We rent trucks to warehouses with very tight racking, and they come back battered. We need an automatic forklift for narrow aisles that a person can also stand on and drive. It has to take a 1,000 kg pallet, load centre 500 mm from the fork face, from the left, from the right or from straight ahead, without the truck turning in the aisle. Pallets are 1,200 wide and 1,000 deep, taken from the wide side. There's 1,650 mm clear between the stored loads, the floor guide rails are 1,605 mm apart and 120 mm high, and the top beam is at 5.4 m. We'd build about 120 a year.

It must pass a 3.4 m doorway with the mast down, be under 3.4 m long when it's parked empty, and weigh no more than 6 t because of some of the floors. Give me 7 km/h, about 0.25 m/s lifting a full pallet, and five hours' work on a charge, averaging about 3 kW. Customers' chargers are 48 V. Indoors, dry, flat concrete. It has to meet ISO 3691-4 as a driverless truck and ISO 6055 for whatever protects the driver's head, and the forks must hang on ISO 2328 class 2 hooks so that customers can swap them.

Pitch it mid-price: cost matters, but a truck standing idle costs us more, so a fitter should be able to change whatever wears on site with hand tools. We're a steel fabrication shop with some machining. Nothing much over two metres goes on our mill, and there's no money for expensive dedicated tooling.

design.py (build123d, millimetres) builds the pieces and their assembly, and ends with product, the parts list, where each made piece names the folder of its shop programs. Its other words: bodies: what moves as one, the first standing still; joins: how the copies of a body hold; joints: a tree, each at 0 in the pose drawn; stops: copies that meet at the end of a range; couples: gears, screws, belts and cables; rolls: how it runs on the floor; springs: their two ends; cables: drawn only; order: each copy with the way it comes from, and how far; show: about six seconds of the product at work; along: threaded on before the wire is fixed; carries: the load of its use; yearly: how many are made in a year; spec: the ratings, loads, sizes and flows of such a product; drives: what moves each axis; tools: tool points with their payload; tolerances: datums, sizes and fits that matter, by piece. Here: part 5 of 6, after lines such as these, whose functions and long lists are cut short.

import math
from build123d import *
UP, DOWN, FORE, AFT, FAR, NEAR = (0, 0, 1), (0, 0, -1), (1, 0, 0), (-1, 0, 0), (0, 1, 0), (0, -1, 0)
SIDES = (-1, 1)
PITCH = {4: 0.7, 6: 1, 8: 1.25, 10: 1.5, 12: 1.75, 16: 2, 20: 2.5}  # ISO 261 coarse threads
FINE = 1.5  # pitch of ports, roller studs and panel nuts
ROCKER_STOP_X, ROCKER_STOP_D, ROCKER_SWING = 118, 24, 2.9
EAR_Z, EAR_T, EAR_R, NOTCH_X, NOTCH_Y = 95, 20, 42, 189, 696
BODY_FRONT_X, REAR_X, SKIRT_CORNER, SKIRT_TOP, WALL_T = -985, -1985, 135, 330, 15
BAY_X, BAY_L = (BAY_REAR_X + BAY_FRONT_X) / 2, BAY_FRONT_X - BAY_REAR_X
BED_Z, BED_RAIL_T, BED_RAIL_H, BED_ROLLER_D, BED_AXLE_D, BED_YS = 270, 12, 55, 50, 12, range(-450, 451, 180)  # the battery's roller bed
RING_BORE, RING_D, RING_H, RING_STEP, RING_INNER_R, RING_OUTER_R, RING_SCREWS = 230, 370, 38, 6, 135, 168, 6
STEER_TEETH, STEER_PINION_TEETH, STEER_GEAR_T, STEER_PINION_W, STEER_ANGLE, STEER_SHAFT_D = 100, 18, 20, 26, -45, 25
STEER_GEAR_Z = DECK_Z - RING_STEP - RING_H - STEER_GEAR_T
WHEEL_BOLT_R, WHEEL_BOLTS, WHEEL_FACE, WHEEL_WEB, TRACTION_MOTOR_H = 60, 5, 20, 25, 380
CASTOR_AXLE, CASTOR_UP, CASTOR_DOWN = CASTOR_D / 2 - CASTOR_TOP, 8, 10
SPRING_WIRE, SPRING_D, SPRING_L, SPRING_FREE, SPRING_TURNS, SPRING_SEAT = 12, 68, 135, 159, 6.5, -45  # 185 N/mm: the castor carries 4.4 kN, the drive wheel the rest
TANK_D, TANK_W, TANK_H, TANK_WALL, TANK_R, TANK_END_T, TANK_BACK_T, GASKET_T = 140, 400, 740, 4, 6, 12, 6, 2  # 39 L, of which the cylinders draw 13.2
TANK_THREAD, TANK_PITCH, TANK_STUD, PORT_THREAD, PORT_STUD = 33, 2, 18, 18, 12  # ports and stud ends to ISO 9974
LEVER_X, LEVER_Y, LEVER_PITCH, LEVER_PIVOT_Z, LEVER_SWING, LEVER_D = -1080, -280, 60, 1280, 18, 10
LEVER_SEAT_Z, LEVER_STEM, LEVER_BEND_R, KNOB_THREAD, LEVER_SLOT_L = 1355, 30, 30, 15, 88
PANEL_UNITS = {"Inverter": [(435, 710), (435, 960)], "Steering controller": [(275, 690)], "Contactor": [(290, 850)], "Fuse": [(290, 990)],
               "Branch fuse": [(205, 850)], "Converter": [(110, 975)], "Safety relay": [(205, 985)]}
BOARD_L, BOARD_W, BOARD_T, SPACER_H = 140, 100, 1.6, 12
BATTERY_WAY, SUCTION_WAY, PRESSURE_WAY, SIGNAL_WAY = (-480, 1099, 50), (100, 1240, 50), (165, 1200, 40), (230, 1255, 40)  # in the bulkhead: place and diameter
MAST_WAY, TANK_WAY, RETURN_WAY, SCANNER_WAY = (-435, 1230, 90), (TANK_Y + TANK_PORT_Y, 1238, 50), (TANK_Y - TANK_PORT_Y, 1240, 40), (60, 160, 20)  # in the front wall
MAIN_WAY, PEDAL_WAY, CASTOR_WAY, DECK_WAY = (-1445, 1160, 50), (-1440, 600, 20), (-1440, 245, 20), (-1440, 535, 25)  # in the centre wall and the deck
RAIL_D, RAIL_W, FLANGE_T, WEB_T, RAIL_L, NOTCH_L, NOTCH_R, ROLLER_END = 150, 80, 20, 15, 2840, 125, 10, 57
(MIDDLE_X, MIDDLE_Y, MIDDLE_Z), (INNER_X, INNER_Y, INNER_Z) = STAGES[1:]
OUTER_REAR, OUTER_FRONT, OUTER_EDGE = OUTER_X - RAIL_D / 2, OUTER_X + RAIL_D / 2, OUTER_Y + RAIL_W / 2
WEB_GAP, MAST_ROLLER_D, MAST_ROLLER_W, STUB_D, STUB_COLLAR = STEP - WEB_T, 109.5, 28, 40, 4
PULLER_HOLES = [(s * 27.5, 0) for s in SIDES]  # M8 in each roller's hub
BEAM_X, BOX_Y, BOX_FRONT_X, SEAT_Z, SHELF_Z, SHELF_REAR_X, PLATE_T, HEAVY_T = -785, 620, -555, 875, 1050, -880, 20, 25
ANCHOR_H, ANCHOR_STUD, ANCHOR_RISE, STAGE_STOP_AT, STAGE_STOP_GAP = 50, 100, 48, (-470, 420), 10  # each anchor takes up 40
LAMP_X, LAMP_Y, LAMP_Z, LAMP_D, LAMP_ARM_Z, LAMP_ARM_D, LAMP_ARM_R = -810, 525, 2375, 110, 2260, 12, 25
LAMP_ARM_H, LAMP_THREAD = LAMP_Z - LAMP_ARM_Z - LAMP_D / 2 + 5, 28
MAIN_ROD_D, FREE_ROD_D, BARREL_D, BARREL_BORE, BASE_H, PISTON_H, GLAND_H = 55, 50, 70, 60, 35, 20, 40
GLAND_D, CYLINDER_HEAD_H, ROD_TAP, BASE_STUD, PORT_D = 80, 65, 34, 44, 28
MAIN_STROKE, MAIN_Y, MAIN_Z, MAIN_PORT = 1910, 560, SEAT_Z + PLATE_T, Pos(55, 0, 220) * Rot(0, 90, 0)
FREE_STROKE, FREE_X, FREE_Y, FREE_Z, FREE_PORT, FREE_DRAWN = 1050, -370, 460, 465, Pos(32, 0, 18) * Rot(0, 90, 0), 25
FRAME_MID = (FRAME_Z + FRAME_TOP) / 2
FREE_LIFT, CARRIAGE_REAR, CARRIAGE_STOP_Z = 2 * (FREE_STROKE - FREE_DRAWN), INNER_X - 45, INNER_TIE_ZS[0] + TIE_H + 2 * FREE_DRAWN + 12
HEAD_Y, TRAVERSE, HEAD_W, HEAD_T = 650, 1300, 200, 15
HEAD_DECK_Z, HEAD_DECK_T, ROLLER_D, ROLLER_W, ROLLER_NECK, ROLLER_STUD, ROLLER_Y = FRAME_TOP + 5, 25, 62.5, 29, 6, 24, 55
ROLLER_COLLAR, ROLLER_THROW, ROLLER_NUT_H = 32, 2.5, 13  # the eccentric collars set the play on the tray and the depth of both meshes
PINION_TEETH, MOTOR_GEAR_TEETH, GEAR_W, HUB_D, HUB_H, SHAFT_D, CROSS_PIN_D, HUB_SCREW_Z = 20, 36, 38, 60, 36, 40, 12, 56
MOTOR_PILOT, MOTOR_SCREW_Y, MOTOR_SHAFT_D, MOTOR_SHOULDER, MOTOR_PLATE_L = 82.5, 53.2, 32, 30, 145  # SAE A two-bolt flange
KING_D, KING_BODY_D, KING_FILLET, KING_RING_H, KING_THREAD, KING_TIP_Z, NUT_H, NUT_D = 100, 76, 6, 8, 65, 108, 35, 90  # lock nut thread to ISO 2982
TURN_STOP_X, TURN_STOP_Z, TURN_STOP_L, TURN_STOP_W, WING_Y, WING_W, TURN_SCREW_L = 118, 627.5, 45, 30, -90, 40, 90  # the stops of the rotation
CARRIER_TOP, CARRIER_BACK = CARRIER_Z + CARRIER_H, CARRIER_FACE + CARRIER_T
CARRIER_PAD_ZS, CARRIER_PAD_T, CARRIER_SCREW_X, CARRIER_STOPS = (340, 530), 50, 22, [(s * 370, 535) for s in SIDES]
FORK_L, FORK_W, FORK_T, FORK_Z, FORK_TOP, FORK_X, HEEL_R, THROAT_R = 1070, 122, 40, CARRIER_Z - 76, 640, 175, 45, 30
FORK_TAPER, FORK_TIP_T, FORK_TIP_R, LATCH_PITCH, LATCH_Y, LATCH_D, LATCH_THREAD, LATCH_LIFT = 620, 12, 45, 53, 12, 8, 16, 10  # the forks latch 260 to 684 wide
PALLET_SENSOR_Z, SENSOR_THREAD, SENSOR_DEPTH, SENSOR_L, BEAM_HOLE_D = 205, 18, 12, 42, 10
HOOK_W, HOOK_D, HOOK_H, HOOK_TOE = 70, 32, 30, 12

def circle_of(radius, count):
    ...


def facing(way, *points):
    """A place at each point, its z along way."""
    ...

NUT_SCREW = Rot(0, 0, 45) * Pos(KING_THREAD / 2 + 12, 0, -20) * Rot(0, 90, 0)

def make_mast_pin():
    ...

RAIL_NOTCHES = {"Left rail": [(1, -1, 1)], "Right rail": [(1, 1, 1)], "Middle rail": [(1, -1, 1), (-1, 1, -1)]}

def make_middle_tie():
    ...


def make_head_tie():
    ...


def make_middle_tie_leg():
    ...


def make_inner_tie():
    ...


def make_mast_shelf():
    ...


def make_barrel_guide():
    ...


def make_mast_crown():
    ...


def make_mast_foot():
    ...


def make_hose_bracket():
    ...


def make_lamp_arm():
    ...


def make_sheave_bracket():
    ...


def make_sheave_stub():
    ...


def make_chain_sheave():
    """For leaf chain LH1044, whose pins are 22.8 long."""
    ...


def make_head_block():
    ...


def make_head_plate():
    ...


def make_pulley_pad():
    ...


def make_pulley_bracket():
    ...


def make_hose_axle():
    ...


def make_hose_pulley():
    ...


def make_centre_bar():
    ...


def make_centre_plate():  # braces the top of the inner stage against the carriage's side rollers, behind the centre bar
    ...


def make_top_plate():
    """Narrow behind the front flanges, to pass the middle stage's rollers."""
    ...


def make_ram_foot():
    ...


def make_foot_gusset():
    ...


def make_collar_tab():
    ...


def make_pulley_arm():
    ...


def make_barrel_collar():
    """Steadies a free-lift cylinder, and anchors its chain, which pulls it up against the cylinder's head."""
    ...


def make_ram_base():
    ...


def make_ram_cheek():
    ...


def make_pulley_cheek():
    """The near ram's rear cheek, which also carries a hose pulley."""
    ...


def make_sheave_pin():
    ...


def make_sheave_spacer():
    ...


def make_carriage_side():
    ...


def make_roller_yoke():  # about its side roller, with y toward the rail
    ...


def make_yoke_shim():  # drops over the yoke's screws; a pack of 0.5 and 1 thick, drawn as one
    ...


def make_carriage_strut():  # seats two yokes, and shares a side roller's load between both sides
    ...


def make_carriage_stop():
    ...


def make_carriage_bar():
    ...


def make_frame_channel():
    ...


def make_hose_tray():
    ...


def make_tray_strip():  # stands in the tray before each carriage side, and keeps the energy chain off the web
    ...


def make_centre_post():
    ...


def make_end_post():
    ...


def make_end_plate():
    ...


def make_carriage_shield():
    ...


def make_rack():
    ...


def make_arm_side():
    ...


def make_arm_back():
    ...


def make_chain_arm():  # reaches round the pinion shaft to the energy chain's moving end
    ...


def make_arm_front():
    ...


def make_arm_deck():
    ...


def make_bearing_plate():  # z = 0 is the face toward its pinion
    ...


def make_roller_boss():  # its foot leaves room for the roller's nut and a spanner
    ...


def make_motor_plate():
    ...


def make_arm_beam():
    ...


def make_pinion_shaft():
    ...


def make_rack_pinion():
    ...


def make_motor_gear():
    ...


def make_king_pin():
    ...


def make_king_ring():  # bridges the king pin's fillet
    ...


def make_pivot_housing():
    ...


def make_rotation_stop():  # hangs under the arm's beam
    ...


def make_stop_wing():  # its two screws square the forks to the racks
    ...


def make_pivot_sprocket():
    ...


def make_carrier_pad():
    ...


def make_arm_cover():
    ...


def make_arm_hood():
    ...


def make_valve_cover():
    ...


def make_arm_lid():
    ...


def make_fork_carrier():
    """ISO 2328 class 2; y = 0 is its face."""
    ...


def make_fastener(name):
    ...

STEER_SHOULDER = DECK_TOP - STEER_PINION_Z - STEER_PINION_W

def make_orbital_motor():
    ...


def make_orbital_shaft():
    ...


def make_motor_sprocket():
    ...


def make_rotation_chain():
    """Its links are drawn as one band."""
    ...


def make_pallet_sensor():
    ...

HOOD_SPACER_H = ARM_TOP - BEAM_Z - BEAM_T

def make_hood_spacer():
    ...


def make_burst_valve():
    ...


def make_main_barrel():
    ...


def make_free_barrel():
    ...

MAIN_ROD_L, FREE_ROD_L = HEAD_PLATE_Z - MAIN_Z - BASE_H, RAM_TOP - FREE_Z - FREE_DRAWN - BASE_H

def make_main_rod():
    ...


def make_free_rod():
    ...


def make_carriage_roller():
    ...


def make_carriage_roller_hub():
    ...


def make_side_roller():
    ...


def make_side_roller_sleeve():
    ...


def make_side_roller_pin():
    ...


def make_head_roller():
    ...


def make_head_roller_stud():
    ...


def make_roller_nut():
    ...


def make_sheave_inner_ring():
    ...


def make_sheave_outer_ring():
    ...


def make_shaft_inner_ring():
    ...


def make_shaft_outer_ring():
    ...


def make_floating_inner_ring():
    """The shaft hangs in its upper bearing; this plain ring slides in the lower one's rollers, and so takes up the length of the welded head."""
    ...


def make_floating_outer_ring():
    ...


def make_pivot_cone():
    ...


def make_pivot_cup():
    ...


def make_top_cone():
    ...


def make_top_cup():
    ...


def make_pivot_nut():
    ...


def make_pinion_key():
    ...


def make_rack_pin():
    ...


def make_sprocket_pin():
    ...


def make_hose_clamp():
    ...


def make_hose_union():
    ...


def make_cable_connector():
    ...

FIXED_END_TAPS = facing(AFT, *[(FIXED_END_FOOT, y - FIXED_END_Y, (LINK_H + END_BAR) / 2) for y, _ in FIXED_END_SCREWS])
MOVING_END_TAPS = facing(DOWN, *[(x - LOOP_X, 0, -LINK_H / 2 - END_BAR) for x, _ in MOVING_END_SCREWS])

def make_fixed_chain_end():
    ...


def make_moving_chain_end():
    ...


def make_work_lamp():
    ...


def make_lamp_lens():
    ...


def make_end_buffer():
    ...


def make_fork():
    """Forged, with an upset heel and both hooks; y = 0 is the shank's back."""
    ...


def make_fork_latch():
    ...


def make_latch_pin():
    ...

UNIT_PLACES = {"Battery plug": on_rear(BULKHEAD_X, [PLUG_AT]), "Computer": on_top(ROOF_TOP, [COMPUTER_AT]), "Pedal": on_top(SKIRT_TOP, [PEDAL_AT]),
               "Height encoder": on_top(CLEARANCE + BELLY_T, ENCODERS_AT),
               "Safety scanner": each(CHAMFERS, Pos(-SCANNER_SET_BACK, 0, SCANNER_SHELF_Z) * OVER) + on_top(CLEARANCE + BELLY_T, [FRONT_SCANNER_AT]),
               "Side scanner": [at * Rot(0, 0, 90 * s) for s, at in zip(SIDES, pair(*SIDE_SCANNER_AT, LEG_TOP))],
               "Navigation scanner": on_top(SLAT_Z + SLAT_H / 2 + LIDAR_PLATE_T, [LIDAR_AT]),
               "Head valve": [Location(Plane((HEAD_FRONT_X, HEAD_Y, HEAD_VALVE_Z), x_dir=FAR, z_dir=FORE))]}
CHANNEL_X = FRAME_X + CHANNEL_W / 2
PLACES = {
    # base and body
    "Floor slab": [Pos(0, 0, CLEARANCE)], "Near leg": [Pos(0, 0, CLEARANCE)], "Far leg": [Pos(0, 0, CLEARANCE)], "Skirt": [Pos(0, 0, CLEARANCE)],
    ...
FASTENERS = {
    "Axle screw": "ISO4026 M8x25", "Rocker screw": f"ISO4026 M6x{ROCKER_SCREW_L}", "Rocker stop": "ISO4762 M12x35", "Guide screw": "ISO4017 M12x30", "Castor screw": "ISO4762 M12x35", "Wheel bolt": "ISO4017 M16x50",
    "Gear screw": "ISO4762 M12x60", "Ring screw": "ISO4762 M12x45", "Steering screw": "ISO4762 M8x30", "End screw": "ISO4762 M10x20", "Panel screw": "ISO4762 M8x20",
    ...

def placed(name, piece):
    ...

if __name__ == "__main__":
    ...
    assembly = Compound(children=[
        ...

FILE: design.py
        *placed("Mast shelf", make_mast_shelf()),  # Mast shelf
        *placed("Barrel guide", make_barrel_guide()),  # Barrel guide
        *placed("Mast crown", make_mast_crown()),  # Mast crown
        *placed("Mast foot", make_mast_foot()),  # Mast foot
        *placed("Mast pin", make_mast_pin()),  # Mast pin
        *placed("Pin screw", make_fastener("Pin screw")),  # Pin screw
        *placed("Bracket bolt", make_fastener("Bracket bolt")),  # Bracket bolt
        *placed("Hose bracket", make_hose_bracket()),  # Hose bracket
        *placed("Hose clamp", make_hose_clamp()),  # Hose clamp
        *placed("Clamp screw", make_fastener("Clamp screw")),  # Clamp screw
        *placed("Lamp arm", make_lamp_arm()),  # Lamp arm
        *placed("Lamp nut", make_fastener("Lamp nut")),  # Lamp nut
        *placed("Work lamp", make_work_lamp()),  # Work lamp
        *placed("Lamp lens", make_lamp_lens()),  # Lamp lens
        *placed("Middle tie", make_middle_tie()),  # Middle tie
        *placed("Head tie", make_head_tie()),  # Head tie
        *placed("Middle tie leg", make_middle_tie_leg()),  # Middle tie leg
        *placed("Head block", make_head_block()),  # Head block
        *placed("Head plate", make_head_plate()),  # Head plate
        *placed("Head screw", make_fastener("Head screw")),  # Head screw
        *placed("Rod screw", make_fastener("Rod screw")),  # Rod screw
        *placed("Sheave bracket", make_sheave_bracket()),  # Sheave bracket
        *placed("Sheave stub", make_sheave_stub()),  # Sheave stub
        *placed("Chain sheave", make_chain_sheave()),  # Chain sheave
        *placed("Sheave inner ring", make_sheave_inner_ring()),  # Sheave inner ring
        *placed("Sheave outer ring", make_sheave_outer_ring()),  # Sheave outer ring
        *placed("Pulley pad", make_pulley_pad()),  # Pulley pad
        *placed("Pulley bracket", make_pulley_bracket()),  # Pulley bracket
        *placed("Hose axle", make_hose_axle()),  # Hose axle
        *placed("Hose pulley", make_hose_pulley()),  # Hose pulley
        *placed("Pad screw", make_fastener("Pad screw")),  # Pad screw
        *placed("Inner tie", make_inner_tie()),  # Inner tie
        *placed("Centre bar", make_centre_bar()),  # Centre bar
        *placed("Centre plate", make_centre_plate()),  # Centre plate
        *placed("Top plate", make_top_plate()),  # Top plate
        *placed("Ram foot", make_ram_foot()),  # Ram foot
        *placed("Foot gusset", make_foot_gusset()),  # Foot gusset
        *placed("Collar tab", make_collar_tab()),  # Collar tab
        *placed("Carriage stop", make_carriage_stop()),  # Carriage stop
        *placed("Pulley arm", make_pulley_arm()),  # Pulley arm
        *placed("Tab screw", make_fastener("Tab screw")),  # Tab screw
        *placed("Main barrel", make_main_barrel()),  # Main barrel
        *placed("Free barrel", make_free_barrel()),  # Free barrel
        *placed("Main rod", make_main_rod()),  # Main rod
        *placed("Free rod", make_free_rod()),  # Free rod
        *placed("Burst valve", make_burst_valve()),  # Burst valve
        *placed("Base nut", make_fastener("Base nut")),  # Base nut
        *placed("Barrel collar", make_barrel_collar()),  # Barrel collar
        *placed("Ram base", make_ram_base()),  # Ram base
        *placed("Ram screw", make_fastener("Ram screw")),  # Ram screw
        *placed("Pulley cheek", make_pulley_cheek()),  # Pulley cheek
        *placed("Ram cheek", make_ram_cheek()),  # Ram cheek
        *placed("Sheave pin", make_sheave_pin()),  # Sheave pin
        *placed("Sheave spacer", make_sheave_spacer()),  # Sheave spacer
        *placed("Carriage side", make_carriage_side()),  # Carriage side
        *placed("Carriage bar", make_carriage_bar()),  # Carriage bar
        *placed("Carriage roller hub", make_carriage_roller_hub()),  # Carriage roller hub
        *placed("Carriage roller", make_carriage_roller()),  # Carriage roller
        *placed("Roller yoke", make_roller_yoke()),  # Roller yoke
        *placed("Yoke shim", make_yoke_shim()),  # Yoke shim
        *placed("Yoke screw", make_fastener("Yoke screw")),  # Yoke screw
        *placed("Carriage strut", make_carriage_strut()),  # Carriage strut
        *placed("Side roller", make_side_roller()),  # Side roller
        *placed("Side roller sleeve", make_side_roller_sleeve()),  # Side roller sleeve
        *placed("Side roller pin", make_side_roller_pin()),  # Side roller pin
        *placed("Carriage stop screw", make_fastener("Carriage stop screw")),  # Carriage stop screw
        *placed("Frame channel", make_frame_channel()),  # Frame channel
        *placed("Hose tray", make_hose_tray()),  # Hose tray
        *placed("Tray strip", make_tray_strip()),  # Tray strip
        *placed("Centre post", make_centre_post()),  # Centre post
        *placed("End post", make_end_post()),  # End post
        *placed("Carriage shield", make_carriage_shield()),  # Carriage shield
        *placed("Rack", make_rack()),  # Rack
        *placed("Rack screw", make_fastener("Rack screw")),  # Rack screw
        *placed("Rack pin", make_rack_pin()),  # Rack pin
        *placed("End plate", make_end_plate()),  # End plate
        *placed("End plate screw", make_fastener("End plate screw")),  # End plate screw
        *placed("End buffer", make_end_buffer()),  # End buffer
        *placed("Hose union", make_hose_union()),  # Hose union
        *placed("Cable connector", make_cable_connector()),  # Cable connector
        *placed("Union screw", make_fastener("Union screw")),  # Union screw
        *placed("Fixed chain end", make_fixed_chain_end()),  # Fixed chain end
        *placed("Arm side", make_arm_side()),  # Arm side
        *placed("Arm back", make_arm_back()),  # Arm back
        *placed("Arm front", make_arm_front()),  # Arm front
        *placed("Arm deck", make_arm_deck()),  # Arm deck
        *placed("Bearing plate", make_bearing_plate()),  # Bearing plate
        *placed("Roller boss", make_roller_boss()),  # Roller boss
        *placed("Motor plate", make_motor_plate()),  # Motor plate
        *placed("Arm beam", make_arm_beam()),  # Arm beam
        *placed("Head roller", make_head_roller()),  # Head roller
        *placed("Head roller stud", make_head_roller_stud()),  # Head roller stud
        *placed("Roller nut", make_roller_nut()),  # Roller nut
        *placed("Chain arm", make_chain_arm()),  # Chain arm
        *placed("Moving chain end", make_moving_chain_end()),  # Moving chain end
        *placed("Chain end screw", make_fastener("Chain end screw")),  # Chain end screw
        *placed("Pinion shaft", make_pinion_shaft()),  # Pinion shaft
        *placed("Rack pinion", make_rack_pinion()),  # Rack pinion
        *placed("Pinion key", make_pinion_key()),  # Pinion key

        *placed("Hub screw", make_fastener("Hub screw")),  # Hub screw
        *placed("Floating inner ring", make_floating_inner_ring()),  # Floating inner ring
        *placed("Floating outer ring", make_floating_outer_ring()),  # Floating outer ring
        *placed("Shaft inner ring", make_shaft_inner_ring()),  # Shaft inner ring
        *placed("Shaft outer ring", make_shaft_outer_ring()),  # Shaft outer ring
        *placed("Orbital motor", make_orbital_motor()),  # Orbital motor
        *placed("Orbital shaft", make_orbital_shaft()),  # Orbital shaft
        *placed("Motor screw", make_fastener("Motor screw")),  # Motor screw
        *placed("Motor gear", make_motor_gear()),  # Motor gear
        *placed("Motor sprocket", make_motor_sprocket()),  # Motor sprocket
        *placed("Arm cover", make_arm_cover()),  # Arm cover
        *placed("Arm hood", make_arm_hood()),  # Arm hood
        *placed("Hood spacer", make_hood_spacer()),  # Hood spacer
        *placed("Arm hood screw", make_fastener("Arm hood screw")),  # Arm hood screw
        *placed("Arm lid", make_arm_lid()),  # Arm lid
        *placed("Valve cover", make_valve_cover()),  # Valve cover
        *placed("Arm screw", make_fastener("Arm screw")),  # Arm screw
        *placed("Lid screw", make_fastener("Lid screw")),  # Lid screw
        *placed("King pin", make_king_pin()),  # King pin
        *placed("Pivot housing", make_pivot_housing()),  # Pivot housing
        *placed("Pivot cone", make_pivot_cone()),  # Pivot cone
        *placed("Pivot cup", make_pivot_cup()),  # Pivot cup
        *placed("Top cone", make_top_cone()),  # Top cone
        *placed("Top cup", make_top_cup()),  # Top cup
        *placed("King ring", make_king_ring()),  # King ring
        *placed("Rotation stop", make_rotation_stop()),  # Rotation stop
        *placed("Stop wing", make_stop_wing()),  # Stop wing
        *placed("Stop nut", make_fastener("Stop nut")),  # Stop nut
        *placed("Stop screw", make_fastener("Stop screw")),  # Stop screw
        *placed("Pallet sensor", make_pallet_sensor()),  # Pallet sensor
        *placed("Pivot nut", make_pivot_nut()),  # Pivot nut
        *placed("Nut screw", make_fastener("Nut screw")),  # Nut screw
        *placed("Pivot sprocket", make_pivot_sprocket()),  # Pivot sprocket
        *placed("Rotation chain", make_rotation_chain()),  # Rotation chain
        *placed("Sprocket screw", make_fastener("Sprocket screw")),  # Sprocket screw
        *placed("Sprocket pin", make_sprocket_pin()),  # Sprocket pin
        *placed("Carrier pad", make_carrier_pad()),  # Carrier pad
        *placed("Fork carrier", make_fork_carrier()),  # Fork carrier
        *placed("Carrier screw", make_fastener("Carrier screw")),  # Carrier screw
        *placed("Fork stop screw", make_fastener("Fork stop screw")),  # Fork stop screw
        *placed("Fork", make_fork()),  # Fork
        *placed("Fork latch", make_fork_latch()),  # Fork latch
        *placed("Latch pin", make_latch_pin()),  # Latch pin
    ])


# ======================================================================== the product

S235, S355, DC01, C45, CRMO = "mild steel S235", "structural steel S355", "steel DC01", "steel C45", "alloy steel 42CrMo4"
GREY, DARK, BLACK, WHITE, LIGHT = "#58595c paint", "#3e3f47 paint", "#222128 paint", "#f6f6f4 paint", "#646567 paint"
MADE = [
    (S355, GREY, "Floor slab, Near leg, Far leg, Belly plate, Front bar, Guide ear, Mast shoe, Bulkhead, Operator floor, Skirt rim, Drive deck, Battery floor, Battery roof, "
                 "Mast bracket, Bracket flange, Guide flange, Guide arm, Guide rib, Carriage side, Carriage bar, Frame channel, Hose tray, Centre post, End post, End plate, "
                 "Mast beam, Cylinder seat, Box side, Mast shelf, Mast foot, Guard foot, Guard post, Guard rail, Guard slat, Rocker plate, Roller yoke, Carriage strut"),
    (S235, GREY, "Skirt, Centre wall, Dash pillar, Battery stop, Bed rail, Guide strip, Scanner shelf, Stage stop, Guard brow, Guard bar, Guard stringer, Scanner plate, Tray strip"),
    (S355, DARK, "Roller stub, Chain lug, Barrel guide, Mast crown, Head block, Head plate, Sheave bracket, Sheave stub, Pulley pad, "
                 "Hose axle, Inner tie, Top plate, Ram foot, Foot gusset, Collar tab, Pulley arm, Barrel collar, Ram base, "
                 "Ram cheek, Pulley cheek, Carriage stop, Outer tie, Lamp arm, Middle tie, Centre bar, Foot tie, Outer tie leg, Middle tie leg, Head tie, Mast brace, Centre plate"),
    (S235, DARK, "Hose bracket, Pulley bracket"),
    (S355, BLACK, "Front wall, Wall rib"), (S235, BLACK, "Tank back, Tank shell, Tank floor, Tank rim, Tank cover"), (DC01, BLACK, "Hood"),
    (S235, WHITE, "Corner panel"), (S355, WHITE, "Entry post"), (DC01, WHITE, "Side cover, Vented cover, Near cap, Far cap, Rear door"),
    (S355, LIGHT, "Arm side, Arm back, Arm front, Arm deck, Bearing plate, Roller boss, Motor plate, Arm beam, Pivot housing, Carrier pad, Chain arm, Rotation stop, Stop wing"),
    (DC01, LIGHT, "Arm cover, Arm hood, Arm lid, Valve cover"), (S235, LIGHT, "Carriage shield"), (C45, "#6a676d paint", "Fork carrier"),
    (CRMO, "blackened steel", "Load axle, Rocker pin, Sheave pin, Pinion shaft, King pin, Steering pinion, Rack pinion, Motor gear, Lift lever, Traverse lever, Rotation lever"), (CRMO, GREY, "Mast pin"),
    (C45, "blackened steel", "Steering gear, Pivot sprocket, Chain sheave, King ring"), (C45, DARK, "Rack"),
    (S235, "zinc steel", "End washer, Sheave spacer, Yoke shim"), ("PA6", "#34363f plastic", "Hose pulley"), ("ABS", "#1d2029 plastic", "Dash"),
    ("rubber NBR", "black rubber", "Floor mat, Lever gate, Tank gasket"), ("foam", "black rubber", "Hip pad"), ("aluminium 5052-H32", "aluminium", "Controller panel"), ("FR4", "green plastic", "Valve board")]


def thread(male, d, start, end, pitch=None, at=(0, 0)):
    return {"male": male, "d": d, "pitch": pitch or PITCH[d], "from": [*at, start], "to": [*at, end]}


def tapped_at(place, d, depth, pitch=None):
    return thread(False, d, 0, 0, pitch) | {"from": list(place.position), "to": list((place * Pos(0, 0, -depth)).position)}


def bought(name, grams, finish="steel", *threads, material="steel"):
    return {"bought": name, "grams": grams, "finish": finish, "material": material, **({"threads": list(threads)} if threads else {})}


def electric(name, grams, finish="black plastic", *threads):
    return bought(name, grams, finish, *threads, material="ABS")


NECK = thread(True, 22, 0, -18, FINE)
PORT = thread(True, PORT_THREAD, 0, -PORT_STUD, FINE)
WHEEL, GUIDE = "polyurethane load wheel 145 x 100 with two sealed 6305 bearings", "polyurethane guide roller 100 x 45 on an M20 stud with thread lock, with sealed bearings"
CASTOR_UNIT = f"sprung twin swivel castor, polyurethane wheels 180 x 76, 2000 kg, compression spring 185 N/mm, free length {SPRING_FREE}"
SLEWING = "sealed four-point slewing ring bearing 230 x 370 x 44, with centring spigots"
DRIVE_UNIT = "vertical drive unit: AC motor 48 V 6.5 kW with encoder, safety encoder and spring brake, helical and bevel gearbox 25:1, 530 N m at the wheel"
STEER_UNIT = "brushless steering gear motor 48 V 600 W, planetary gearbox 50:1, absolute encoder"
ORBITAL = "orbital hydraulic motor 400 cm3, 580 N m, SAE A, with load-holding valves and multi-turn encoder"
VALVES = ("three-section proportional valve bank 40 L/min, 160 bar, 24 V coils, with inlet filter, relief and check valves, pressure sensors on both lift ports, "
          "and three sprung levers with Hall sensors")
MAIN_CYLINDER, FREE_CYLINDER = (f"mast lift cylinder, plunger {d}, stroke {stroke}, 200 bar, honed tube, polyurethane U-ring, guide rings, wiper and bleed screw"
                                for d, stroke in ((MAIN_ROD_D, MAIN_STROKE), (FREE_ROD_D, FREE_STROKE)))
MAST_SECTION = f"rolled and straightened mast section I 150 x 80, track 110 +0.3, supplied cut to {RAIL_L} and notched"  # too long for the shop's mill
CARRIAGE_ROLLER, SIDE_ROLLER = "radial mast roller 109.5 x 28 with two puller threads, sealed", "yoke track roller 25 x 80 x 60, full complement, sealed"
BED_ROLLER, ENERGY_CHAIN = "heavy conveyor roller 50 x 340, 240 kg, with sealed bearings", "energy chain 50 x 24, radius 75, 1 m"
PULLER_THREADS = [thread(False, 8, MAST_ROLLER_W, 0, at=p) for p in PULLER_HOLES]
MAST_ROLLER = "combined mast roller 109.5 x 28 with an adjustable side pad 60 of oil-filled nylon and two puller threads, sealed"
HEAD_ROLLER = f"stud track roller 62.5 x 29, M24 x 1.5, with an eccentric collar {ROLLER_COLLAR} of throw {ROLLER_THROW} and a hexagon socket, sealed"
PIVOT_UNIT, TOP_UNIT = (f"tapered roller bearing {size}, greased, with sealing ring" for size in ("32014, 70 x 110 x 25", "32916, 80 x 110 x 20"))
LAMP, FLOATING = "LED work lamp 24 V 18 W", "cylindrical roller bearing NU 208, 40 x 80 x 18, greased, with sealing washers"
LATCH, SPRING_PIN = "sprung fork latch M16 x 1.5 with a 14 mm nose", "heavy coiled spring pin ISO 8748"
TRAVEL_UNIT, WHEEL_UNIT = "sprung travel lever with Hall sensor, 24 V", "steer-by-wire hand wheel with encoder and friction brake, 24 V"
BOUGHT = {
    "Load wheel": bought(WHEEL, 6500, "#e3bb98 plastic"), "Load wheel bearing": bought(WHEEL, 700),
    "Guide roller": bought(GUIDE, 900, "#e0b070 plastic"), "Guide roller stud": bought(GUIDE, 600, "steel", thread(True, 20, 0, EAR_T)),
    "Castor plate": bought(CASTOR_UNIT, 7300, DARK), "Castor fork": bought(CASTOR_UNIT, 9500, DARK), "Castor wheels": bought(CASTOR_UNIT, 14000, "#e0b070 plastic"),
    "Castor spring": bought(CASTOR_UNIT, 1100, "blackened steel", material="spring steel"), "Castor slider": bought(CASTOR_UNIT, 1600),
    "Rocker bush": bought("wrapped PTFE-lined bush 22 x 25 x 12", 9, "bronze"),
    "Drive gear case": bought(DRIVE_UNIT, 52000, BLACK, *[thread(False, 12, STEER_GEAR_Z, STEER_GEAR_Z - 20, at=p) for p in circle_of(RING_OUTER_R, RING_SCREWS)], material="cast iron"),
    "Traction motor": bought(DRIVE_UNIT, 48000, "aluminium"), "Traction brake": bought(DRIVE_UNIT, 7000, "zinc steel"),
    "Drive hub": bought(DRIVE_UNIT, 8000, "steel", *[thread(False, 16, WHEEL_FACE, 60, at=p) for p in circle_of(WHEEL_BOLT_R, WHEEL_BOLTS)]),
    "Drive wheel": bought("polyurethane drive wheel 382 x 142 on a steel rim", 34000, "#e0b070 plastic"),
    "Slewing inner ring": bought(SLEWING, 7000, "steel", *[thread(False, 12, 0, -RING_H, at=p) for p in circle_of(RING_INNER_R, RING_SCREWS)]), "Slewing outer ring": bought(SLEWING, 10000),
    "Steering motor": bought(STEER_UNIT, 9000, BLACK),
    "Steering shaft": bought(STEER_UNIT, 450, "steel", thread(False, 10, STEER_SHOULDER + STEER_PINION_W - 1, STEER_SHOULDER + STEER_PINION_W - 23)),
    "Inverter": electric("AC motor inverter 48 V 450 A with its own 250 A fuse, precharge, CAN, brake output and two-channel inputs for safe stop and safe torque off", 2900), "Steering controller": electric("steering controller 48 V 50 A with CAN and a safe angle output", 900),
    "Contactor": electric("main contactor 48 V 600 A, 24 V coil", 1400), "Fuse": electric("fuse 80 V 425 A in its holder", 200),
    "Branch fuse": electric("two-way holder with fuses of 50 A and 15 A, 80 V", 180),
    "Converter": electric("DC-DC converter 48 V to 24 V, 400 W, fused, with enable input", 1100, "aluminium"), "Safety relay": electric("programmable safety relay 24 V, two channels, with speed and height monitor, field switching, prompt and delayed outputs", 600, "yellow plastic"),
    "Battery plug": electric("battery plug and socket 80 V 640 A", 1900), "Computer": electric("navigation and vehicle computer 24 V 40 W with CAN and radio", 1800, "aluminium"),
    "Pedal": electric("presence pedal switch 24 V", 600), "Height encoder": electric("safety draw-wire encoder 7.5 m, 24 V, CAN and a second, safe channel", 1500),
    "Safety scanner": electric("safety laser scanner 275 degrees, 9 m, 24 V 8 W", 1200), "Side scanner": electric("low safety laser scanner 275 degrees, 3 m, 24 V 4 W", 700),
    "Navigation scanner": electric("navigation laser scanner 24 V 12 W", 1300),
    "Pallet sensor": electric("laser distance sensor M18 x 1, 2 m, 24 V", 45, "zinc steel", thread(True, SENSOR_THREAD, 0, -SENSOR_DEPTH, 1)),
    "Warning beacon": electric("flashing beacon with sounder 24 V 5 W", 200, "orange plastic", NECK),
    "Board spacer": bought("hexagon spacer M4 x 12", 4, "brass", thread(True, 4, 0, -8), thread(False, 4, SPACER_H, SPACER_H - 8), material="brass"),
    "Hood spacer": bought(f"hexagon spacer M6 x {HOOD_SPACER_H}", 9, "zinc steel", thread(True, 6, 0, -10), thread(False, 6, HOOD_SPACER_H, HOOD_SPACER_H - 10)),
    "Battery": bought("lead-acid traction battery 48 V 400 Ah in a steel tray, with insulated links and terminals and single-point watering", 700000, BLACK),
    "Roof seal": bought(f"self-adhesive closed-cell foam strip 12 x 10, {BAY_L} long", 8, "black rubber", material="foam"),
    "Bed roller": bought(BED_ROLLER, 1500, "zinc steel"), "Bed axle": bought(BED_ROLLER, 340),
    "Pump unit": bought("pump unit: AC motor 48 V 7.5 kW with encoder, gear pump 17 cm3", 52000, BLACK),
    "Filler cap": bought("filler and breather cap M33 x 2 with dipstick", 80, "black plastic", thread(True, TANK_THREAD, 0, -TANK_END_T, TANK_PITCH), material="PA6"),
    "Tank pipe": bought("tank down pipe DN25, 700 long, M33 x 2, with gauze strainer, hose fitting and sealing ring", 1400, "zinc steel", thread(True, TANK_THREAD, 0, -TANK_STUD, TANK_PITCH)),
    "Tank plug": bought("drain plug M18 x 1.5 with sealing ring", 50, "zinc steel", PORT),
    **{f"{kind} barrel": bought(name, grams, finish, thread(True, 16, 0, -BASE_STUD), tapped_at(port, PORT_THREAD, PORT_STUD + 2, FINE))
       for kind, name, grams, finish, port in (("Main", MAIN_CYLINDER, 17900, GREY, MAIN_PORT), ("Free", FREE_CYLINDER, 10900, DARK, FREE_PORT))},
    **{f"{kind} rod": bought(name, grams, "chrome", thread(False, 16, length, length - ROD_TAP))
       for kind, name, grams, length in (("Main", MAIN_CYLINDER, 37500, MAIN_ROD_L), ("Free", FREE_CYLINDER, 18300, FREE_ROD_L))},
    "Burst valve": bought("hose-burst valve M18 x 1.5 with hose fitting and side port", 250, "#d6cfa6 paint", PORT), "Valve bank": bought(VALVES, 14000, BLACK, material="cast iron"),
    "Lever pivot": bought(VALVES, 220, "zinc steel", thread(False, LEVER_D, LEVER_SEAT_Z - LEVER_PIVOT_Z + KNOB_THREAD, LEVER_SEAT_Z - LEVER_PIVOT_Z)),
    "Lever knob": bought("tapered handle M10", 25, "black plastic", thread(False, LEVER_D, -KNOB_THREAD, 0), material="bakelite"),
    "Travel switch": electric(TRAVEL_UNIT, 150, "black plastic", NECK), "Travel lever": electric(TRAVEL_UNIT, 50),
    "Stop button": electric("emergency stop button, two channels, 24 V", 80, "red plastic", NECK), "Key switch": electric("key switch off, manual, automatic, 24 V", 70, "chrome", NECK),
    "Display": electric("display 24 V 5 W with CAN", 350, "black plastic", NECK), "Steering sensor": electric(WHEEL_UNIT, 500, "black plastic", NECK), "Steering wheel": electric(WHEEL_UNIT, 450),
    "Panel nut": bought("panel nut M22 x 1.5", 20, "zinc steel", thread(False, 22, 0, 7, FINE)),
    **{name: bought(MAST_SECTION, 107500, DARK, material=S355) for name in RAIL_NOTCHES},
    "Mast roller": bought(MAST_ROLLER, 1200), "Mast roller hub": bought(MAST_ROLLER, 600, "steel", *PULLER_THREADS),
    "Carriage roller": bought(CARRIAGE_ROLLER, 1200), "Carriage roller hub": bought(CARRIAGE_ROLLER, 600, "steel", *PULLER_THREADS),
    "Side roller": bought(SIDE_ROLLER, 1600), "Side roller sleeve": bought(SIDE_ROLLER, 500), "Side roller pin": bought("hardened dowel pin ISO 8734 25 x 100", 385),
    "Head roller": bought(HEAD_ROLLER, 400), "Head roller stud": bought(HEAD_ROLLER, 520, "steel", thread(True, ROLLER_STUD, 2 - HEAD_DECK_T, -HEAD_DECK_T - ROLLER_NUT_H, FINE)),
    "Roller nut": bought("flanged all-metal lock nut M24 x 1.5, low", 65, "zinc steel", thread(False, ROLLER_STUD, 0, ROLLER_NUT_H, FINE)),
    "Chain anchor": bought("anchor bolt M16 for leaf chain LH1044", 460, "blackened steel", thread(True, 16, 0, -ANCHOR_STUD)),
    "Wire end": bought("screw-in end M6 for a draw wire", 7, "zinc steel", thread(True, 6, 0, -9)),
    "Pinion key": bought("parallel key DIN 6885 A 12 x 8 x 63", 45), "Rack pin": bought(f"{SPRING_PIN} 12 x 60", 42), "Sprocket pin": bought(f"{SPRING_PIN} 10 x 30", 15),
    "Hose union": bought("hose union DN6 with mounting block", 250, "#d6cfa6 paint", thread(False, 6, 0, 12)),
    "Cable connector": bought("in-line cable connector, 7 poles, IP67, with holder", 110, "#b9bcc8 paint", thread(False, 6, 0, 12), material="aluminium"),
    "Fixed chain end": bought(f"fixed end bracket of an {ENERGY_CHAIN}", 60, "black plastic", *[tapped_at(at, 6, 12) for at in FIXED_END_TAPS], material="PA6"),
    "Moving chain end": bought(f"moving end bracket of an {ENERGY_CHAIN}", 40, "black plastic", *[tapped_at(at, 6, 12) for at in MOVING_END_TAPS], material="PA6"),
    "Hose clamp": bought("four-way hose clamp", 150, "#b9bcc8 plastic", material="PP"),
    "Work lamp": bought(LAMP, 450, BLACK, thread(False, LAMP_ARM_D, -LAMP_D / 2 - 15, 5 - LAMP_D / 2), material="aluminium"), "Lamp lens": bought(LAMP, 60, "#a7a5b8 plastic", material="PC"),
    "Sheave inner ring": bought("sealed double-row ball bearing 3207, 35 x 72 x 27", 180), "Sheave outer ring": bought("sealed double-row ball bearing 3207, 35 x 72 x 27", 260),
    "Shaft inner ring": bought("sealed ball bearing 6208, 40 x 80 x 18", 150), "Shaft outer ring": bought("sealed ball bearing 6208, 40 x 80 x 18", 220),
    "Floating inner ring": bought(FLOATING, 90), "Floating outer ring": bought(FLOATING, 290),
    "Pivot cone": bought(PIVOT_UNIT, 550), "Pivot cup": bought(PIVOT_UNIT, 290), "Top cone": bought(TOP_UNIT, 360), "Top cup": bought(TOP_UNIT, 190),
    "Pivot nut": bought("slotted lock nut M65 x 2 for a set screw", 750, "#b9a85c paint", thread(False, KING_THREAD, 0, -NUT_H, 2), tapped_at(NUT_SCREW, 8, 12)),
    "Orbital motor": bought(ORBITAL, 9500, BLACK, *[thread(False, 12, 0, -18, at=(0, s * MOTOR_SCREW_Y)) for s in SIDES], material="cast iron"),
    "Orbital shaft": bought(ORBITAL, 700, "steel", thread(False, 10, MOTOR_SHOULDER + GEAR_W - 1, MOTOR_SHOULDER + GEAR_W - 23)),
    "Motor sprocket": bought("sprocket 16B-1, 11 teeth, bore 32 with keyway", 850), "Rotation chain": bought("roller chain 16B-1, 56 pitches round, closed by a screw tensioner", 4000, "blackened steel"),
    "Head valve": bought("two-section proportional valve block 10 L/min with cross-port reliefs, 24 V, CAN", 4500, "zinc steel"),
    "End buffer": bought("rubber buffer 50 x 15 on an M10 stud", 75, "black rubber", thread(True, 10, 0, -14), material="rubber NR"),
    **{f"{name} grommet": bought(f"split rubber grommet for a {d} hole in {wall} plate", grams, "black rubber", material="rubber NBR") for name, d, wall, grams in (
        ("Mast", MAST_WAY[2], WALL_T, 23), ("Battery", BATTERY_WAY[2], WALL_T, 12), ("Signal", SIGNAL_WAY[2], WALL_T, 10), ("Pedal", PEDAL_WAY[2], WALL_T, 5))},
    "Dash washer": bought("large washer ISO 7093, 6.4 x 18", 3, "blackened steel"),
    "Fork": bought("forged fork arm ISO 2330, 122 x 40 x 1070, hooks to ISO 2328 class 2A", 54000, BLACK, thread(False, LATCH_THREAD, CARRIER_TOP + HOOK_H, CARRIER_TOP, FINE, (0, LATCH_Y))),
    "Fork latch": bought(LATCH, 30, "zinc steel", thread(True, LATCH_THREAD, 0, -20, FINE)), "Latch pin": bought(LATCH, 60, "zinc steel")}
PLANNED_THREADS = {"Lamp arm": [thread(True, LAMP_ARM_D, LAMP_ARM_H - LAMP_THREAD, LAMP_ARM_H, at=(LAMP_X - OUTER_REAR, 0))],
                   "Stop wing": [tapped_at(at, 12, WING_W) for at in facing(NEAR, *[(s * TURN_STOP_X, WING_Y, 0) for s in SIDES])]}
PIECES = {name: {"folder": name.lower().replace(" ", "_"), "material": material, "finish": finish} for material, finish, names in MADE for name in names.split(", ")}
PIECES |= BOUGHT | {name: {"bought": size} for name, size in FASTENERS.items()}
for name, finish in (("Cover screw", WHITE), ("Door screw", WHITE), ("Arm screw", "zinc steel"), ("Lid screw", "zinc steel"), ("Arm hood screw", "zinc steel")):
    PIECES[name]["finish"] = finish
for name in ("Stringer screw", "Arm hood screw", "Yoke screw", "Hub screw", "Chain end screw", "Arm screw", "Lid screw", "Hood screw", "End screw", "Board screw", "Axle screw", "Rocker screw", "Rocker stop", "Pin screw", "Guide screw", "Carrier screw",
             "Ram screw", "Head screw", "Rod screw", "Pad screw", "Sprocket screw", "Nut screw", "Carriage stop screw", "Fork stop screw", "End plate screw", "Guard screw", "Tank screw"):
    PIECES[name]["bought"] += " with thread lock"
PIECES["Head screw"]["bought"] += ", class 10.9"
for name in ("Dash screw", "Cover screw", "Door screw"):
    PIECES[name]["bought"] += " with nylon patch"
for name, threads in PLANNED_THREADS.items():
    PIECES[name]["threads"] = threads


def copies(text):
    """The copies in a list such as "Rack, Roller stub 1 2": all of a piece, or those that are numbered."""
    found = []
    for item in text.split(", "):
        name = item.rstrip("0123456789 ")
        found += [f"{name}-{k}" for k in item[len(name):].split() or range(1, len(PLACES[name]) + 1)]
    return found


def joined(kind, *texts):
    """Joins from lists such as "Rack / Frame channel": copy by copy, a shorter list being repeated."""
    joins = []
    for text in texts:
        a, b = map(copies, text.split(" / "))
        joins += [[a[k % len(a)], b[k % len(b)], kind] for k in range(max(len(a), len(b)))]
    return joins


def screws_of(name):
    """The screws of the boxes of that name, two to each."""
    owners = [owner for owner, places in UNIT_PLACES.items() for _ in 2 * places]
    return "Unit screw " + " ".join(str(k) for k, owner in enumerate(owners, 1) if owner == name)


def spot(name, k=1):
    return [round(v, 3) for v in PLACES[name][k - 1].position]


def hinge(name, on, piece, k=1, axis=None, **words):
    """A hinge about z of that copy."""
    axis = axis or [round(v, 3) for v in Plane(PLACES[piece][k - 1]).z_dir]
    return {"name": name, "type": "hinge", "on": on, "moves": name, "at": spot(piece, k), "axis": list(axis), **words}


def slide(name, on, moves, at, axis, low, high):
    return {"name": name, "type": "slide", "on": on, "moves": moves, "at": list(at), "axis": list(axis), "range": [low, high]}


IDLERS = {  # what only runs along, and the body that carries each copy
    "Load wheel": ["near rocker", "far rocker"] * 2, "Guide roller": ["chassis"] * 4, "Bed roller": ["chassis"] * len(BED_YS),
    "Mast roller": ["chassis"] * 2 + ["middle stage"] * 4 + ["inner stage"] * 2, "Carriage roller": ["carriage"] * 4, "Side roller": ["carriage"] * 4,
    "Chain sheave": ["middle stage", "middle stage", "near ram", "far ram"], "Hose pulley": ["middle stage", "inner stage", "near ram"], "Head roller": ["head"] * 8}
LEVER_NAMES, ROCKER_NAMES = ("Lift lever", "Traverse lever", "Rotation lever"), ((1, "near"), (2, "far"))
OUTER_RAILS, INNER_RAILS = "Right rail 1, Left rail 1", "Left rail 2, Right rail 2"
FORK_NAMES, FORK_OUT, FORK_IN = ((1, "rear"), (2, "front")), CARRIER_STOPS[1][0] - 9 - FORK_X - FORK_W / 2, 2 * FORK_X - FORK_W
BODIES = {
    "chassis": copies("Floor slab"),
    "steering": copies("Drive gear case, Traction motor, Traction brake, Steering gear, Slewing outer ring, Gear screw"),
    "travel": copies("Drive hub, Drive wheel, Wheel bolt"), "steering pinion": copies("Steering shaft, Steering pinion, End washer 1, End screw 1"),
    **{f"{name} rocker": copies(", ".join(f"{piece} {k} {k + 2}" for piece in ("Rocker plate", "Rocker bush", "Load axle", "Load wheel bearing")) + f", Rocker screw {k} {k + 2} {k + 4} {k + 6}") for k, name in ROCKER_NAMES},
    "castor": copies("Castor fork, Castor spring"), "castor slider": copies("Castor slider"), "castor wheels": copies("Castor wheels"), "travel lever": copies("Travel lever"), "hand wheel": copies("Steering wheel"),
    **{name.lower(): copies(f"Lever pivot {k}, {name}, Lever nut {k}, Lever knob {k}") for k, name in enumerate(LEVER_NAMES, 1)},
    "middle stage": copies("Middle rail, Roller stub 3 4 5 6, Mast roller hub 3 4 5 6, Middle tie, Middle tie leg, Head tie, Mast brace 2 3, Head block, Head plate, Head screw, Rod screw, Sheave bracket, "
                           "Sheave stub, Sheave inner ring 1 2, Pulley pad, Pulley bracket, Pad screw, Hose axle 1, End washer 2 3 6, End screw 2 3 6, Main rod"),
    "inner stage": copies(f"{INNER_RAILS}, Roller stub 7 8, Mast roller hub 7 8, Inner tie, Mast brace 4, Centre plate, Centre bar, Top plate, Ram foot, Foot gusset, Carriage stop, Collar tab, Pulley arm, "
                          "Tab screw, Hose axle 2, End washer 7, End screw 7, Chain lug 3 4, Chain anchor 3 4 7 8, Anchor nut 3 4 7 8, Anchor lock nut 3 4 7 8, "
                          "Free barrel, Burst valve 3 4, Base nut 3 4, Barrel collar, Wire end 2"),
    "near ram": copies("Free rod 1, Ram base 1, Ram screw 1, Ram cheek 1, Pulley cheek, Hose axle 3, Sheave pin 1, Sheave spacer 1 3, Sheave inner ring 3, End washer 4 8, End screw 4 8"),
    "far ram": copies("Free rod 2, Ram base 2, Ram screw 2, Ram cheek 2 3, Sheave pin 2, Sheave spacer 2 4, Sheave inner ring 4, End washer 5, End screw 5"),
    "carriage": copies("Carriage side, Carriage bar, Frame channel, Hose tray, Tray strip, Centre post, End post, Carriage shield, Rack, Rack screw, Rack pin, Wire end 1, End plate, End plate screw, "
                       "End buffer, Hose union, Cable connector, Fixed chain end, Union screw, Carriage stop screw, Roller stub 9 10 11 12, Carriage roller hub, Roller yoke, Yoke shim, Yoke screw, Carriage strut, "
                       "Side roller sleeve, Side roller pin, Chain lug 5 6, Chain anchor 5 6, Anchor nut 5 6, Anchor lock nut 5 6"),
    "head": copies("Arm side, Arm back, Arm front, Arm deck, Bearing plate, Roller boss, Motor plate, Arm beam, Head roller stud, Roller nut, Shaft outer ring, Floating outer ring, Orbital motor, Motor screw, Head valve, "
                   f"{screws_of('Head valve')}, Valve cover, Arm cover, Arm hood, Hood spacer, Arm hood screw, Arm lid, Arm screw, Lid screw, King pin, King ring, Top cone, Pivot cone, Pivot nut, Nut screw, "
                   "Rotation chain, Rotation stop, Chain arm, Moving chain end, Chain end screw"),
    "pinion shaft": copies("Pinion shaft, Rack pinion, Pinion key, Hub screw, Shaft inner ring, Floating inner ring, End washer 9 10, End screw 9 10"),
    "traverse motor": copies("Orbital shaft 1, Motor gear, End washer 11, End screw 11"), "rotation motor": copies("Orbital shaft 2, Motor sprocket, End washer 12, End screw 12"),
    "rotation": copies("Pivot housing, Pivot cup, Top cup, Pivot sprocket, Sprocket screw, Sprocket pin, Carrier pad, Fork carrier, Carrier screw, Fork stop screw, "
                       "Stop wing, Stop screw, Stop nut, Pallet sensor"),
    **{f"{name} fork": copies(f"Fork {k}, Fork latch {k}") for k, name in FORK_NAMES}, **{f"{name} latch": copies(f"Latch pin {k}") for k, name in FORK_NAMES},
    **{f"{name.lower()} {k}": [f"{name}-{k}", *[f"Sheave outer ring-{k}"] * (name == "Chain sheave")] for name, ons in IDLERS.items() for k in range(1, len(ons) + 1)}}

JOINS = joined(
    "weld",  # MAG; the seams of the tank are oil-tight
    "Skirt, Near leg, Far leg, Belly plate, Front wall, Bulkhead / Floor slab", "Near leg, Far leg / Skirt", "Front bar / Near leg, Far leg", "Belly plate / Near leg, Far leg",
    "Guide ear, Mast shoe / Near leg, Far leg", "Battery floor / Front wall, Bulkhead", "Battery roof / Front wall, Bulkhead", "Dash pillar / Battery roof",
    "Bed rail, Guide strip / Bulkhead, Front wall", "Bed rail / Battery floor", "Scanner shelf / Skirt", "Stage stop / Belly plate",
    "Centre wall / Bulkhead, Skirt", "Operator floor / Centre wall, Skirt", "Skirt rim, Corner panel, Entry post / Skirt", "Entry post / Operator floor",
    "Drive deck / Centre wall, Bulkhead, Corner panel", "Wall rib / Front wall", "Wall rib / Mast bracket", "Wall rib / Floor slab",
    "Mast bracket / Front wall", "Bracket flange / Mast bracket", "Guide arm / Guide flange", "Guide rib / Guide arm", "Near cap, Far cap / Side cover, Vented cover",
    "Tank back, Tank floor, Tank rim / Tank shell", "Tank floor, Tank rim / Tank back", "Guard post / Guard foot", "Guard rail / Guard post", "Guard brow / Guard rail", "Guard bar / Guard rail",
    "Guard slat / Guard rail 1", "Guard slat / Guard rail 2", "Scanner plate / Guard slat 1 2",
    f"Roller stub 1 2 3 4 5 6 7 8 / {OUTER_RAILS}, Middle rail, Middle rail, {INNER_RAILS}", f"Foot tie / {OUTER_RAILS}", f"Outer tie leg / {OUTER_RAILS}", "Outer tie leg / Outer tie 1 1 2 2",
    "Mast brace 1 1 2 2 3 3 4 4 / Outer tie, Middle tie, Head tie, Inner tie 1 2", "Centre plate / Inner tie 3 4",
    f"Cylinder seat, Barrel guide, Mast foot, Lamp arm / {OUTER_RAILS}", "Cylinder seat / Mast beam", "Box side / Mast beam", f"Mast shelf / {OUTER_RAILS}, Mast beam",
    f"Mast crown / {OUTER_RAILS}, Outer tie 2, Outer tie leg 3 4", "Chain lug 1 2 / Outer tie 1", "Hose bracket / Right rail 1",
    "Middle tie leg, Head block, Sheave bracket / Middle rail", "Middle tie leg / Middle tie 1 1 2 2 3 3", "Head block / Head tie", "Sheave stub / Sheave bracket",
    "Pulley pad / Middle rail 1", "Hose axle / Pulley bracket, Pulley arm, Pulley cheek", "Inner tie / Left rail 2", "Inner tie / Right rail 2",
    "Centre bar / Inner tie, Top plate", f"Top plate / {INNER_RAILS}", f"Ram foot, Foot gusset, Collar tab / {INNER_RAILS}", "Foot gusset / Ram foot", "Pulley arm / Ram foot 1",
    "Chain lug 3 4, Carriage stop / Inner tie 1", "Pulley cheek, Ram cheek 3 1 2 / Ram base", "Carriage strut 1 1 2 2 / Carriage side",
    "Carriage side / Frame channel 1", "Carriage side / Frame channel 2", "Carriage side / Hose tray", "Carriage side / Carriage bar", "Centre post, End post / Frame channel 1",
    "Centre post, End post / Frame channel 2", "End post, Tray strip / Hose tray", "Carriage shield / Frame channel 2", "Roller stub 9 10 11 12, Chain lug 5 6 / Carriage side",
    "Arm back / Arm side", "Arm front / Arm side", "Arm beam / Arm side", "Arm deck, Bearing plate, Roller boss, Chain arm / Arm back", "Arm deck / Arm side 1", "Arm deck / Arm side 2",
    "Motor plate / Arm side 1", "Motor plate / Arm side 2", "Arm hood / Arm cover", "Carrier pad, Stop wing / Pivot housing", "Rotation stop / Arm beam"
) + joined(
    "press", "Mast roller hub, Carriage roller hub / Roller stub", "Sheave outer ring / Chain sheave", "Sheave inner ring 1 2 / Sheave stub", "Shaft inner ring, Floating inner ring, Pinion key / Pinion shaft",
    "Floating outer ring, Shaft outer ring / Bearing plate",
    "King pin / Arm beam", "Pivot cup, Top cup / Pivot housing", "Rack pin / Rack", "Rack pin / Frame channel", "Sprocket pin / Pivot housing", "Sprocket pin / Pivot sprocket",
    "Side roller pin / Roller yoke", "Rocker bush / Rocker plate"
) + joined("glue", "Floor mat / Operator floor", "Hip pad / Centre wall", "Lever gate / Dash", "Roof seal / Battery roof") + joined(
    "rests", "Bed axle, Battery stop / Bed rail 1", "Bed axle, Battery stop / Bed rail 2"
) + joined(
    "snap", "Mast grommet, Battery grommet 3, Signal grommet 3, Pedal grommet 4 / Front wall", "Battery grommet 1 2, Signal grommet 1 2, Pedal grommet 3 / Bulkhead",
    "Battery grommet 4, Pedal grommet 1 2 / Centre wall")

JOINTS = [  # the steering has no stops: its encoder ends the range
    hinge("steering", "chassis", "Drive gear case", range=[-90, 90]), hinge("travel", "steering", "Drive wheel"), hinge("steering pinion", "chassis", "Steering motor"),
    hinge("castor", "chassis", "Castor fork"),
    slide("castor slider", "castor", "castor slider", spot("Castor slider"), UP, -CASTOR_DOWN, CASTOR_UP),
    hinge("castor wheels", "castor slider", "Castor wheels"),
    *[hinge(f"{name} rocker", "chassis", "Rocker pin", k, FAR, range=[-ROCKER_SWING, ROCKER_SWING]) for k, name in ROCKER_NAMES],
    slide("main lift", "chassis", "middle stage", (MIDDLE_X, 0, SHELF_Z), UP, 0, MAIN_STROKE), slide("inner lift", "middle stage", "inner stage", (INNER_X, 0, SHELF_Z), UP, 0, MAIN_STROKE),
    slide("free lift", "inner stage", "carriage", (INNER_X, 0, FRAME_MID), UP, -2 * FREE_DRAWN, FREE_LIFT),
    *[slide(ram, "inner stage", ram, spot("Free rod", k), UP, -FREE_DRAWN, FREE_STROKE - FREE_DRAWN) for k, ram in ((1, "near ram"), (2, "far ram"))],
    slide("traverse", "carriage", "head", (CHANNEL_X, HEAD_Y, FRAME_MID), FAR, -TRAVERSE, 0), hinge("pinion shaft", "head", "Pinion shaft"),
    hinge("traverse motor", "head", "Orbital motor"), hinge("rotation", "head", "Pivot housing", range=[0, 180]), hinge("rotation motor", "head", "Orbital motor", 2, UP),
    *[hinge(name.lower(), "chassis", "Lever pivot", k, FAR, range=[-LEVER_SWING, LEVER_SWING], holds_by=["Valve bank-1", f"Lever pivot-{k}"]) for k, name in enumerate(LEVER_NAMES, 1)],
    hinge("travel lever", "chassis", "Travel lever", 1, FAR, range=[-LEVER_SWING, LEVER_SWING], holds_by=copies("Travel switch, Travel lever")),
    *[slide(f"{name} fork", "rotation", f"{name} fork", spot("Fork latch", k), (2 * k - 3, 0, 0), -FORK_IN, FORK_OUT)
      | {"after": {f"{name} latch": LATCH_LIFT}, "holds_by": copies(f"Latch pin {k}, Fork carrier")} for k, name in FORK_NAMES],
    *[slide(f"{name} latch", f"{name} fork", f"{name} latch", spot("Latch pin", k), UP, 0, LATCH_LIFT) | {"holds_by": copies(f"Fork latch {k}, Latch pin {k}")} for k, name in FORK_NAMES],
    hinge("hand wheel", "chassis", "Steering wheel", holds_by=copies("Steering sensor, Steering wheel")),
    *[hinge(f"{name.lower()} {k}", on, name, k) for name, ons in IDLERS.items() for k, on in enumerate(ons, 1)]]


def put(text, way=UP, travel=200):
    return [{"put": copies(text), "from": list(way), "travel": travel}]


def singly(text, way=UP, travel=200):
    return [{"put": [copy], "from": list(way), "travel": travel} for copy in copies(text)]


def moved(text, *path):
    return [{"put": copies(text), "path": [list(move) for move in path]}]


def from_sides(text, travel=200, way=1):
    """Near and far copies, which alternate, each from its own side; or with way -1 from the middle."""
    return [{"put": copies(text)[k::2], "from": [0, s * way, 0], "travel": travel} for k, s in enumerate(SIDES)]


def axially(text, travel=100, way=1, along_with=None):
    """Each copy along its own z; the other part of a bought unit goes in with it."""
    steps = []
    for copy in copies(text):
        name, k = copy.rsplit("-", 1)
        steps.append({"put": [copy, *[f"{along_with}-{k}"] * bool(along_with)], "from": [round(way * v, 4) for v in Plane(PLACES[name][int(k) - 1]).z_dir], "travel": travel})
    return steps


def group(name, steps, *path):
    return [{"group": name, "steps": steps}, {"put": [f"@{name}"], "path": [list(move) for move in path]}]


def ends(k):
    return axially(f"End washer {k}", 30) + axially(f"End screw {k}", 40)


def sheave(k, *path):
    spacers = put(f"Sheave spacer {k - 2}", AFT, 20) + put(f"Sheave spacer {k}", FORE, 20) if k > 2 else []
    return group(f"sheave {k}", put(f"Chain sheave {k}") + axially(f"Sheave outer ring {k}", 40, along_with="Sheave inner ring") + spacers, *path)


def free_cylinder(k):
    return group(f"cylinder {k}", put(f"Free barrel {k}, Free rod {k}") + put(f"Barrel collar {k}", DOWN, 1150) + ram_head(k), (0, 0, 60), (300, 0, 0))


def rocker(k):
    way = (0, SIDES[k - 1], 0)
    wheels = [step for n in (k, k + 2) for step in put(f"Load wheel {n}, Load wheel bearing {n}", way, 130)]
    return group(f"rocker {k}", put(f"Rocker plate {k}") + put(f"Load axle {k} {k + 2}", way, 20) + wheels + put(f"Rocker plate {k + 2}", way, 20) + axially(f"Rocker bush {k} {k + 2}", 20)
                 + put(f"Rocker screw {k} {k + 2} {k + 4} {k + 6}", DOWN, 40), (0, 0, 200))

def ram_head(n):
    steps = put(f"Ram base {n}") + singly("Pulley cheek, Ram cheek 1" if n == 1 else "Ram cheek 2 3") + (axially("Hose axle 3") if n == 1 else [])
    return (group(f"ram head {n}", steps, (0, 0, 100)) + axially(f"Ram screw {n}", 200) + sheave(n + 2, (0, 0, 200)) + axially(f"Sheave pin {n}", 70, -1) + ends(n + 3))


def yoke(k):
    roller = put(f"Side roller {k}, Side roller sleeve {k}", (0, SIDES[1 - k % 2], 0), 100)
    return group(f"yoke {k}", put(f"Roller yoke {k}") + roller + axially(f"Side roller pin {k}", 110), (-150, 0, 0))


def rollers(numbers):
    return axially(f"Mast roller hub {numbers}", 40, along_with="Mast roller")


def anchors(*numbers):
    return [step for k in numbers for step in group(f"anchor {k}", put(f"Chain anchor {k}") + put(f"Anchor lock nut {k}", DOWN, 65), (0, 0, 56)) + put(f"Anchor nut {k}", DOWN, 36)]


def units(*names):
    """Boxes that stand alone, and their screws."""
    return [step for name in names for step in axially(name, 130) + axially(screws_of(name), 30)]


CHASSIS_STEPS = [
    *put("Floor slab"), *put("Skirt", AFT, 450), *from_sides("Near leg, Far leg"), *put("Belly plate"), *put("Front bar"), *put("Guide ear, Mast shoe"),
    *put("Front wall, Bulkhead", UP, 300), *put("Battery floor", UP, 1100), *put("Bed rail", UP, 1100), *put("Guide strip", UP, 1000), *put("Battery roof"), *put("Dash pillar"),
    *put("Stage stop"), *put("Scanner shelf"), *put("Centre wall", UP, 1300), *put("Operator floor, Skirt rim", UP, 1000), *put("Corner panel, Entry post", UP, 1000), *put("Drive deck", UP, 800),
    *put("Wall rib", FORE), *put("Mast bracket", FORE), *put("Bracket flange", FORE), *axially("Mast grommet, Battery grommet, Signal grommet, Pedal grommet", 25)]
WHEEL_STEPS = [
    *rocker(1), *rocker(2), *axially("Rocker pin", 45), *put("Axle screw", DOWN, 30), *axially("Rocker stop", 45),
    *[step for k, s in enumerate(SIDES, 1) for step in group(f"guide arm {k}", put(f"Guide flange {k}") + put(f"Guide arm {k}", (0, s, 0)) + put(f"Guide rib {k}"), (0, 100 * s, 0))],
    *from_sides("Guide screw", 40), *axially("Guide roller stud", 30, -1, "Guide roller"), *put("Castor plate, Castor fork, Castor spring, Castor slider, Castor wheels", DOWN, 300),
    *put("Castor screw", DOWN, 320)]
DRIVE_STEPS = [
    *group("panel", put("Controller panel") + put(", ".join(PANEL_UNITS), AFT) + put("Controller screw", AFT, 30), (0, 0, 750)), *put("Panel screw", AFT, 30), *units("Battery plug"),
    *group("drive", [*put("Drive gear case, Traction motor, Traction brake, Drive hub"), *put("Drive wheel", NEAR, 300), *put("Wheel bolt", NEAR, 70), *put("Steering gear", UP, 480),
                     *put("Slewing inner ring, Slewing outer ring", UP, 450), *put("Gear screw", UP, 80)], (0, 0, -900)),
    *put("Ring screw", UP, 60), *put("Steering motor, Steering shaft", UP, 900), *put("Steering screw", UP, 40), *put("Steering pinion", DOWN, 60), *ends(1),
    *put("Pump unit", UP, 350), *put("Pump screw", FAR, 45)]
BAY_STEPS = [
    *group("tank", [*put("Tank back"), *put("Tank shell", FORE), *put("Tank floor", DOWN), *put("Tank rim"), *axially("Tank plug"), *put("Tank gasket"), *put("Tank cover"),
                    *put("Tank cover screw", UP, 40), *axially("Tank pipe, Filler cap", 720)], (100, 0, 0)),
    *put("Tank screw", FORE, 200), *put("Valve bank, Lever pivot"), *put("Valve screw", UP, 30), *units("Computer", "Height encoder", "Pedal", "Safety scanner", "Side scanner"),
    *put("Board spacer", UP, 30), *put("Valve board"), *put("Board screw", UP, 20)]
OUTER_STEPS = [
    *put(OUTER_RAILS), *axially("Roller stub 1 2"), *put("Mast shelf", DOWN, 1050), *put("Foot tie, Outer tie leg", AFT), *put("Outer tie", AFT), *put("Mast brace 1", FORE),
    *from_sides("Cylinder seat"), *put("Mast beam", AFT), *from_sides("Box side"), *from_sides("Barrel guide, Mast foot"), *put("Mast crown"), *put("Chain lug 1 2", FORE, 60),
    *put("Hose bracket", NEAR), *put("Lamp arm", AFT), *rollers("1 2"), *anchors(1, 2)]
MIDDLE_STEPS = [
    *put("Middle rail"), *axially("Roller stub 3 4 5 6"), *put("Middle tie leg, Head block, Sheave bracket", AFT), *put("Middle tie, Head tie", AFT), *put("Mast brace 2 3", FORE),
    *axially("Sheave stub"), *put("Pulley pad", FORE), *rollers("3 4 5 6")]
INNER_STEPS = [
    *put(INNER_RAILS), *axially("Roller stub 7 8"), *put("Inner tie", AFT), *put("Mast brace 4, Centre plate", AFT), *put("Centre bar, Carriage stop", FORE), *put("Top plate"),
    *put("Chain lug 3 4", AFT), *put("Ram foot, Collar tab", FORE), *put("Foot gusset", FORE), *put("Pulley arm", NEAR), *axially("Hose axle 2"), *rollers("7 8"), *anchors(3, 4)]
CARRIAGE_STEPS = [
    *put("Frame channel"), *put("Carriage side, Centre post, End post", AFT), *put("Hose tray", FORE), *put("Tray strip", FORE), *put("Carriage bar", DOWN), *put("Carriage shield"),
    *axially("Roller stub 9 10 11 12"), *from_sides("Chain lug 5 6"), *put("Carriage strut", AFT),
    *axially("Carriage roller hub", 40, along_with="Carriage roller"), *[step for k in range(1, 5) for step in yoke(k)], *axially("Yoke screw", 50), *put("Yoke shim", UP, 40),
    *anchors(5, 6), *axially("Hose union, Cable connector", 70), *put("Fixed chain end", FORE, 70), *axially("Union screw", 35)]
MAST_STEPS = [  # each weldment is finished and painted before anything is screwed or pressed to it; its steps stand here in one run
    *OUTER_STEPS, *put("Main barrel 1, Main rod 1", UP, 2100), *put("Main barrel 2, Main rod 2", UP, 2100), *put("Base nut 1 2", DOWN, 30), *group("middle stage", MIDDLE_STEPS, (0, 0, -2900)),
    *put("Head plate"), *put("Head screw, Rod screw", UP, 90), *sheave(1, (0, 100, 0)), *sheave(2, (0, -100, 0)), *ends("2 3"),
    *group("inner stage", INNER_STEPS, (0, 0, -2950)), *free_cylinder(1), *free_cylinder(2), *put("Base nut 3 4", DOWN, 30),
    *put("Tab screw", UP, 50), *anchors(7, 8), *group("carriage", CARRIAGE_STEPS, (0, 0, -1100)),
    *put("Carriage stop screw", AFT, 330), *put("Wire end", DOWN, 30),
    *group("pulley bracket", put("Pulley bracket") + axially("Hose axle 1"), (300, 0, 0)), *put("Pad screw", FORE, 40),
    *axially("Hose pulley", 80), *ends("6 7 8"), *axially("Burst valve", 30), *put("Hose clamp", UP, 120), *put("Clamp screw", FORE, 60),
    *put("Lamp nut", UP, 40), *put("Work lamp 1, Lamp lens 1", UP, 40), *put("Work lamp 2, Lamp lens 2", UP, 40)]
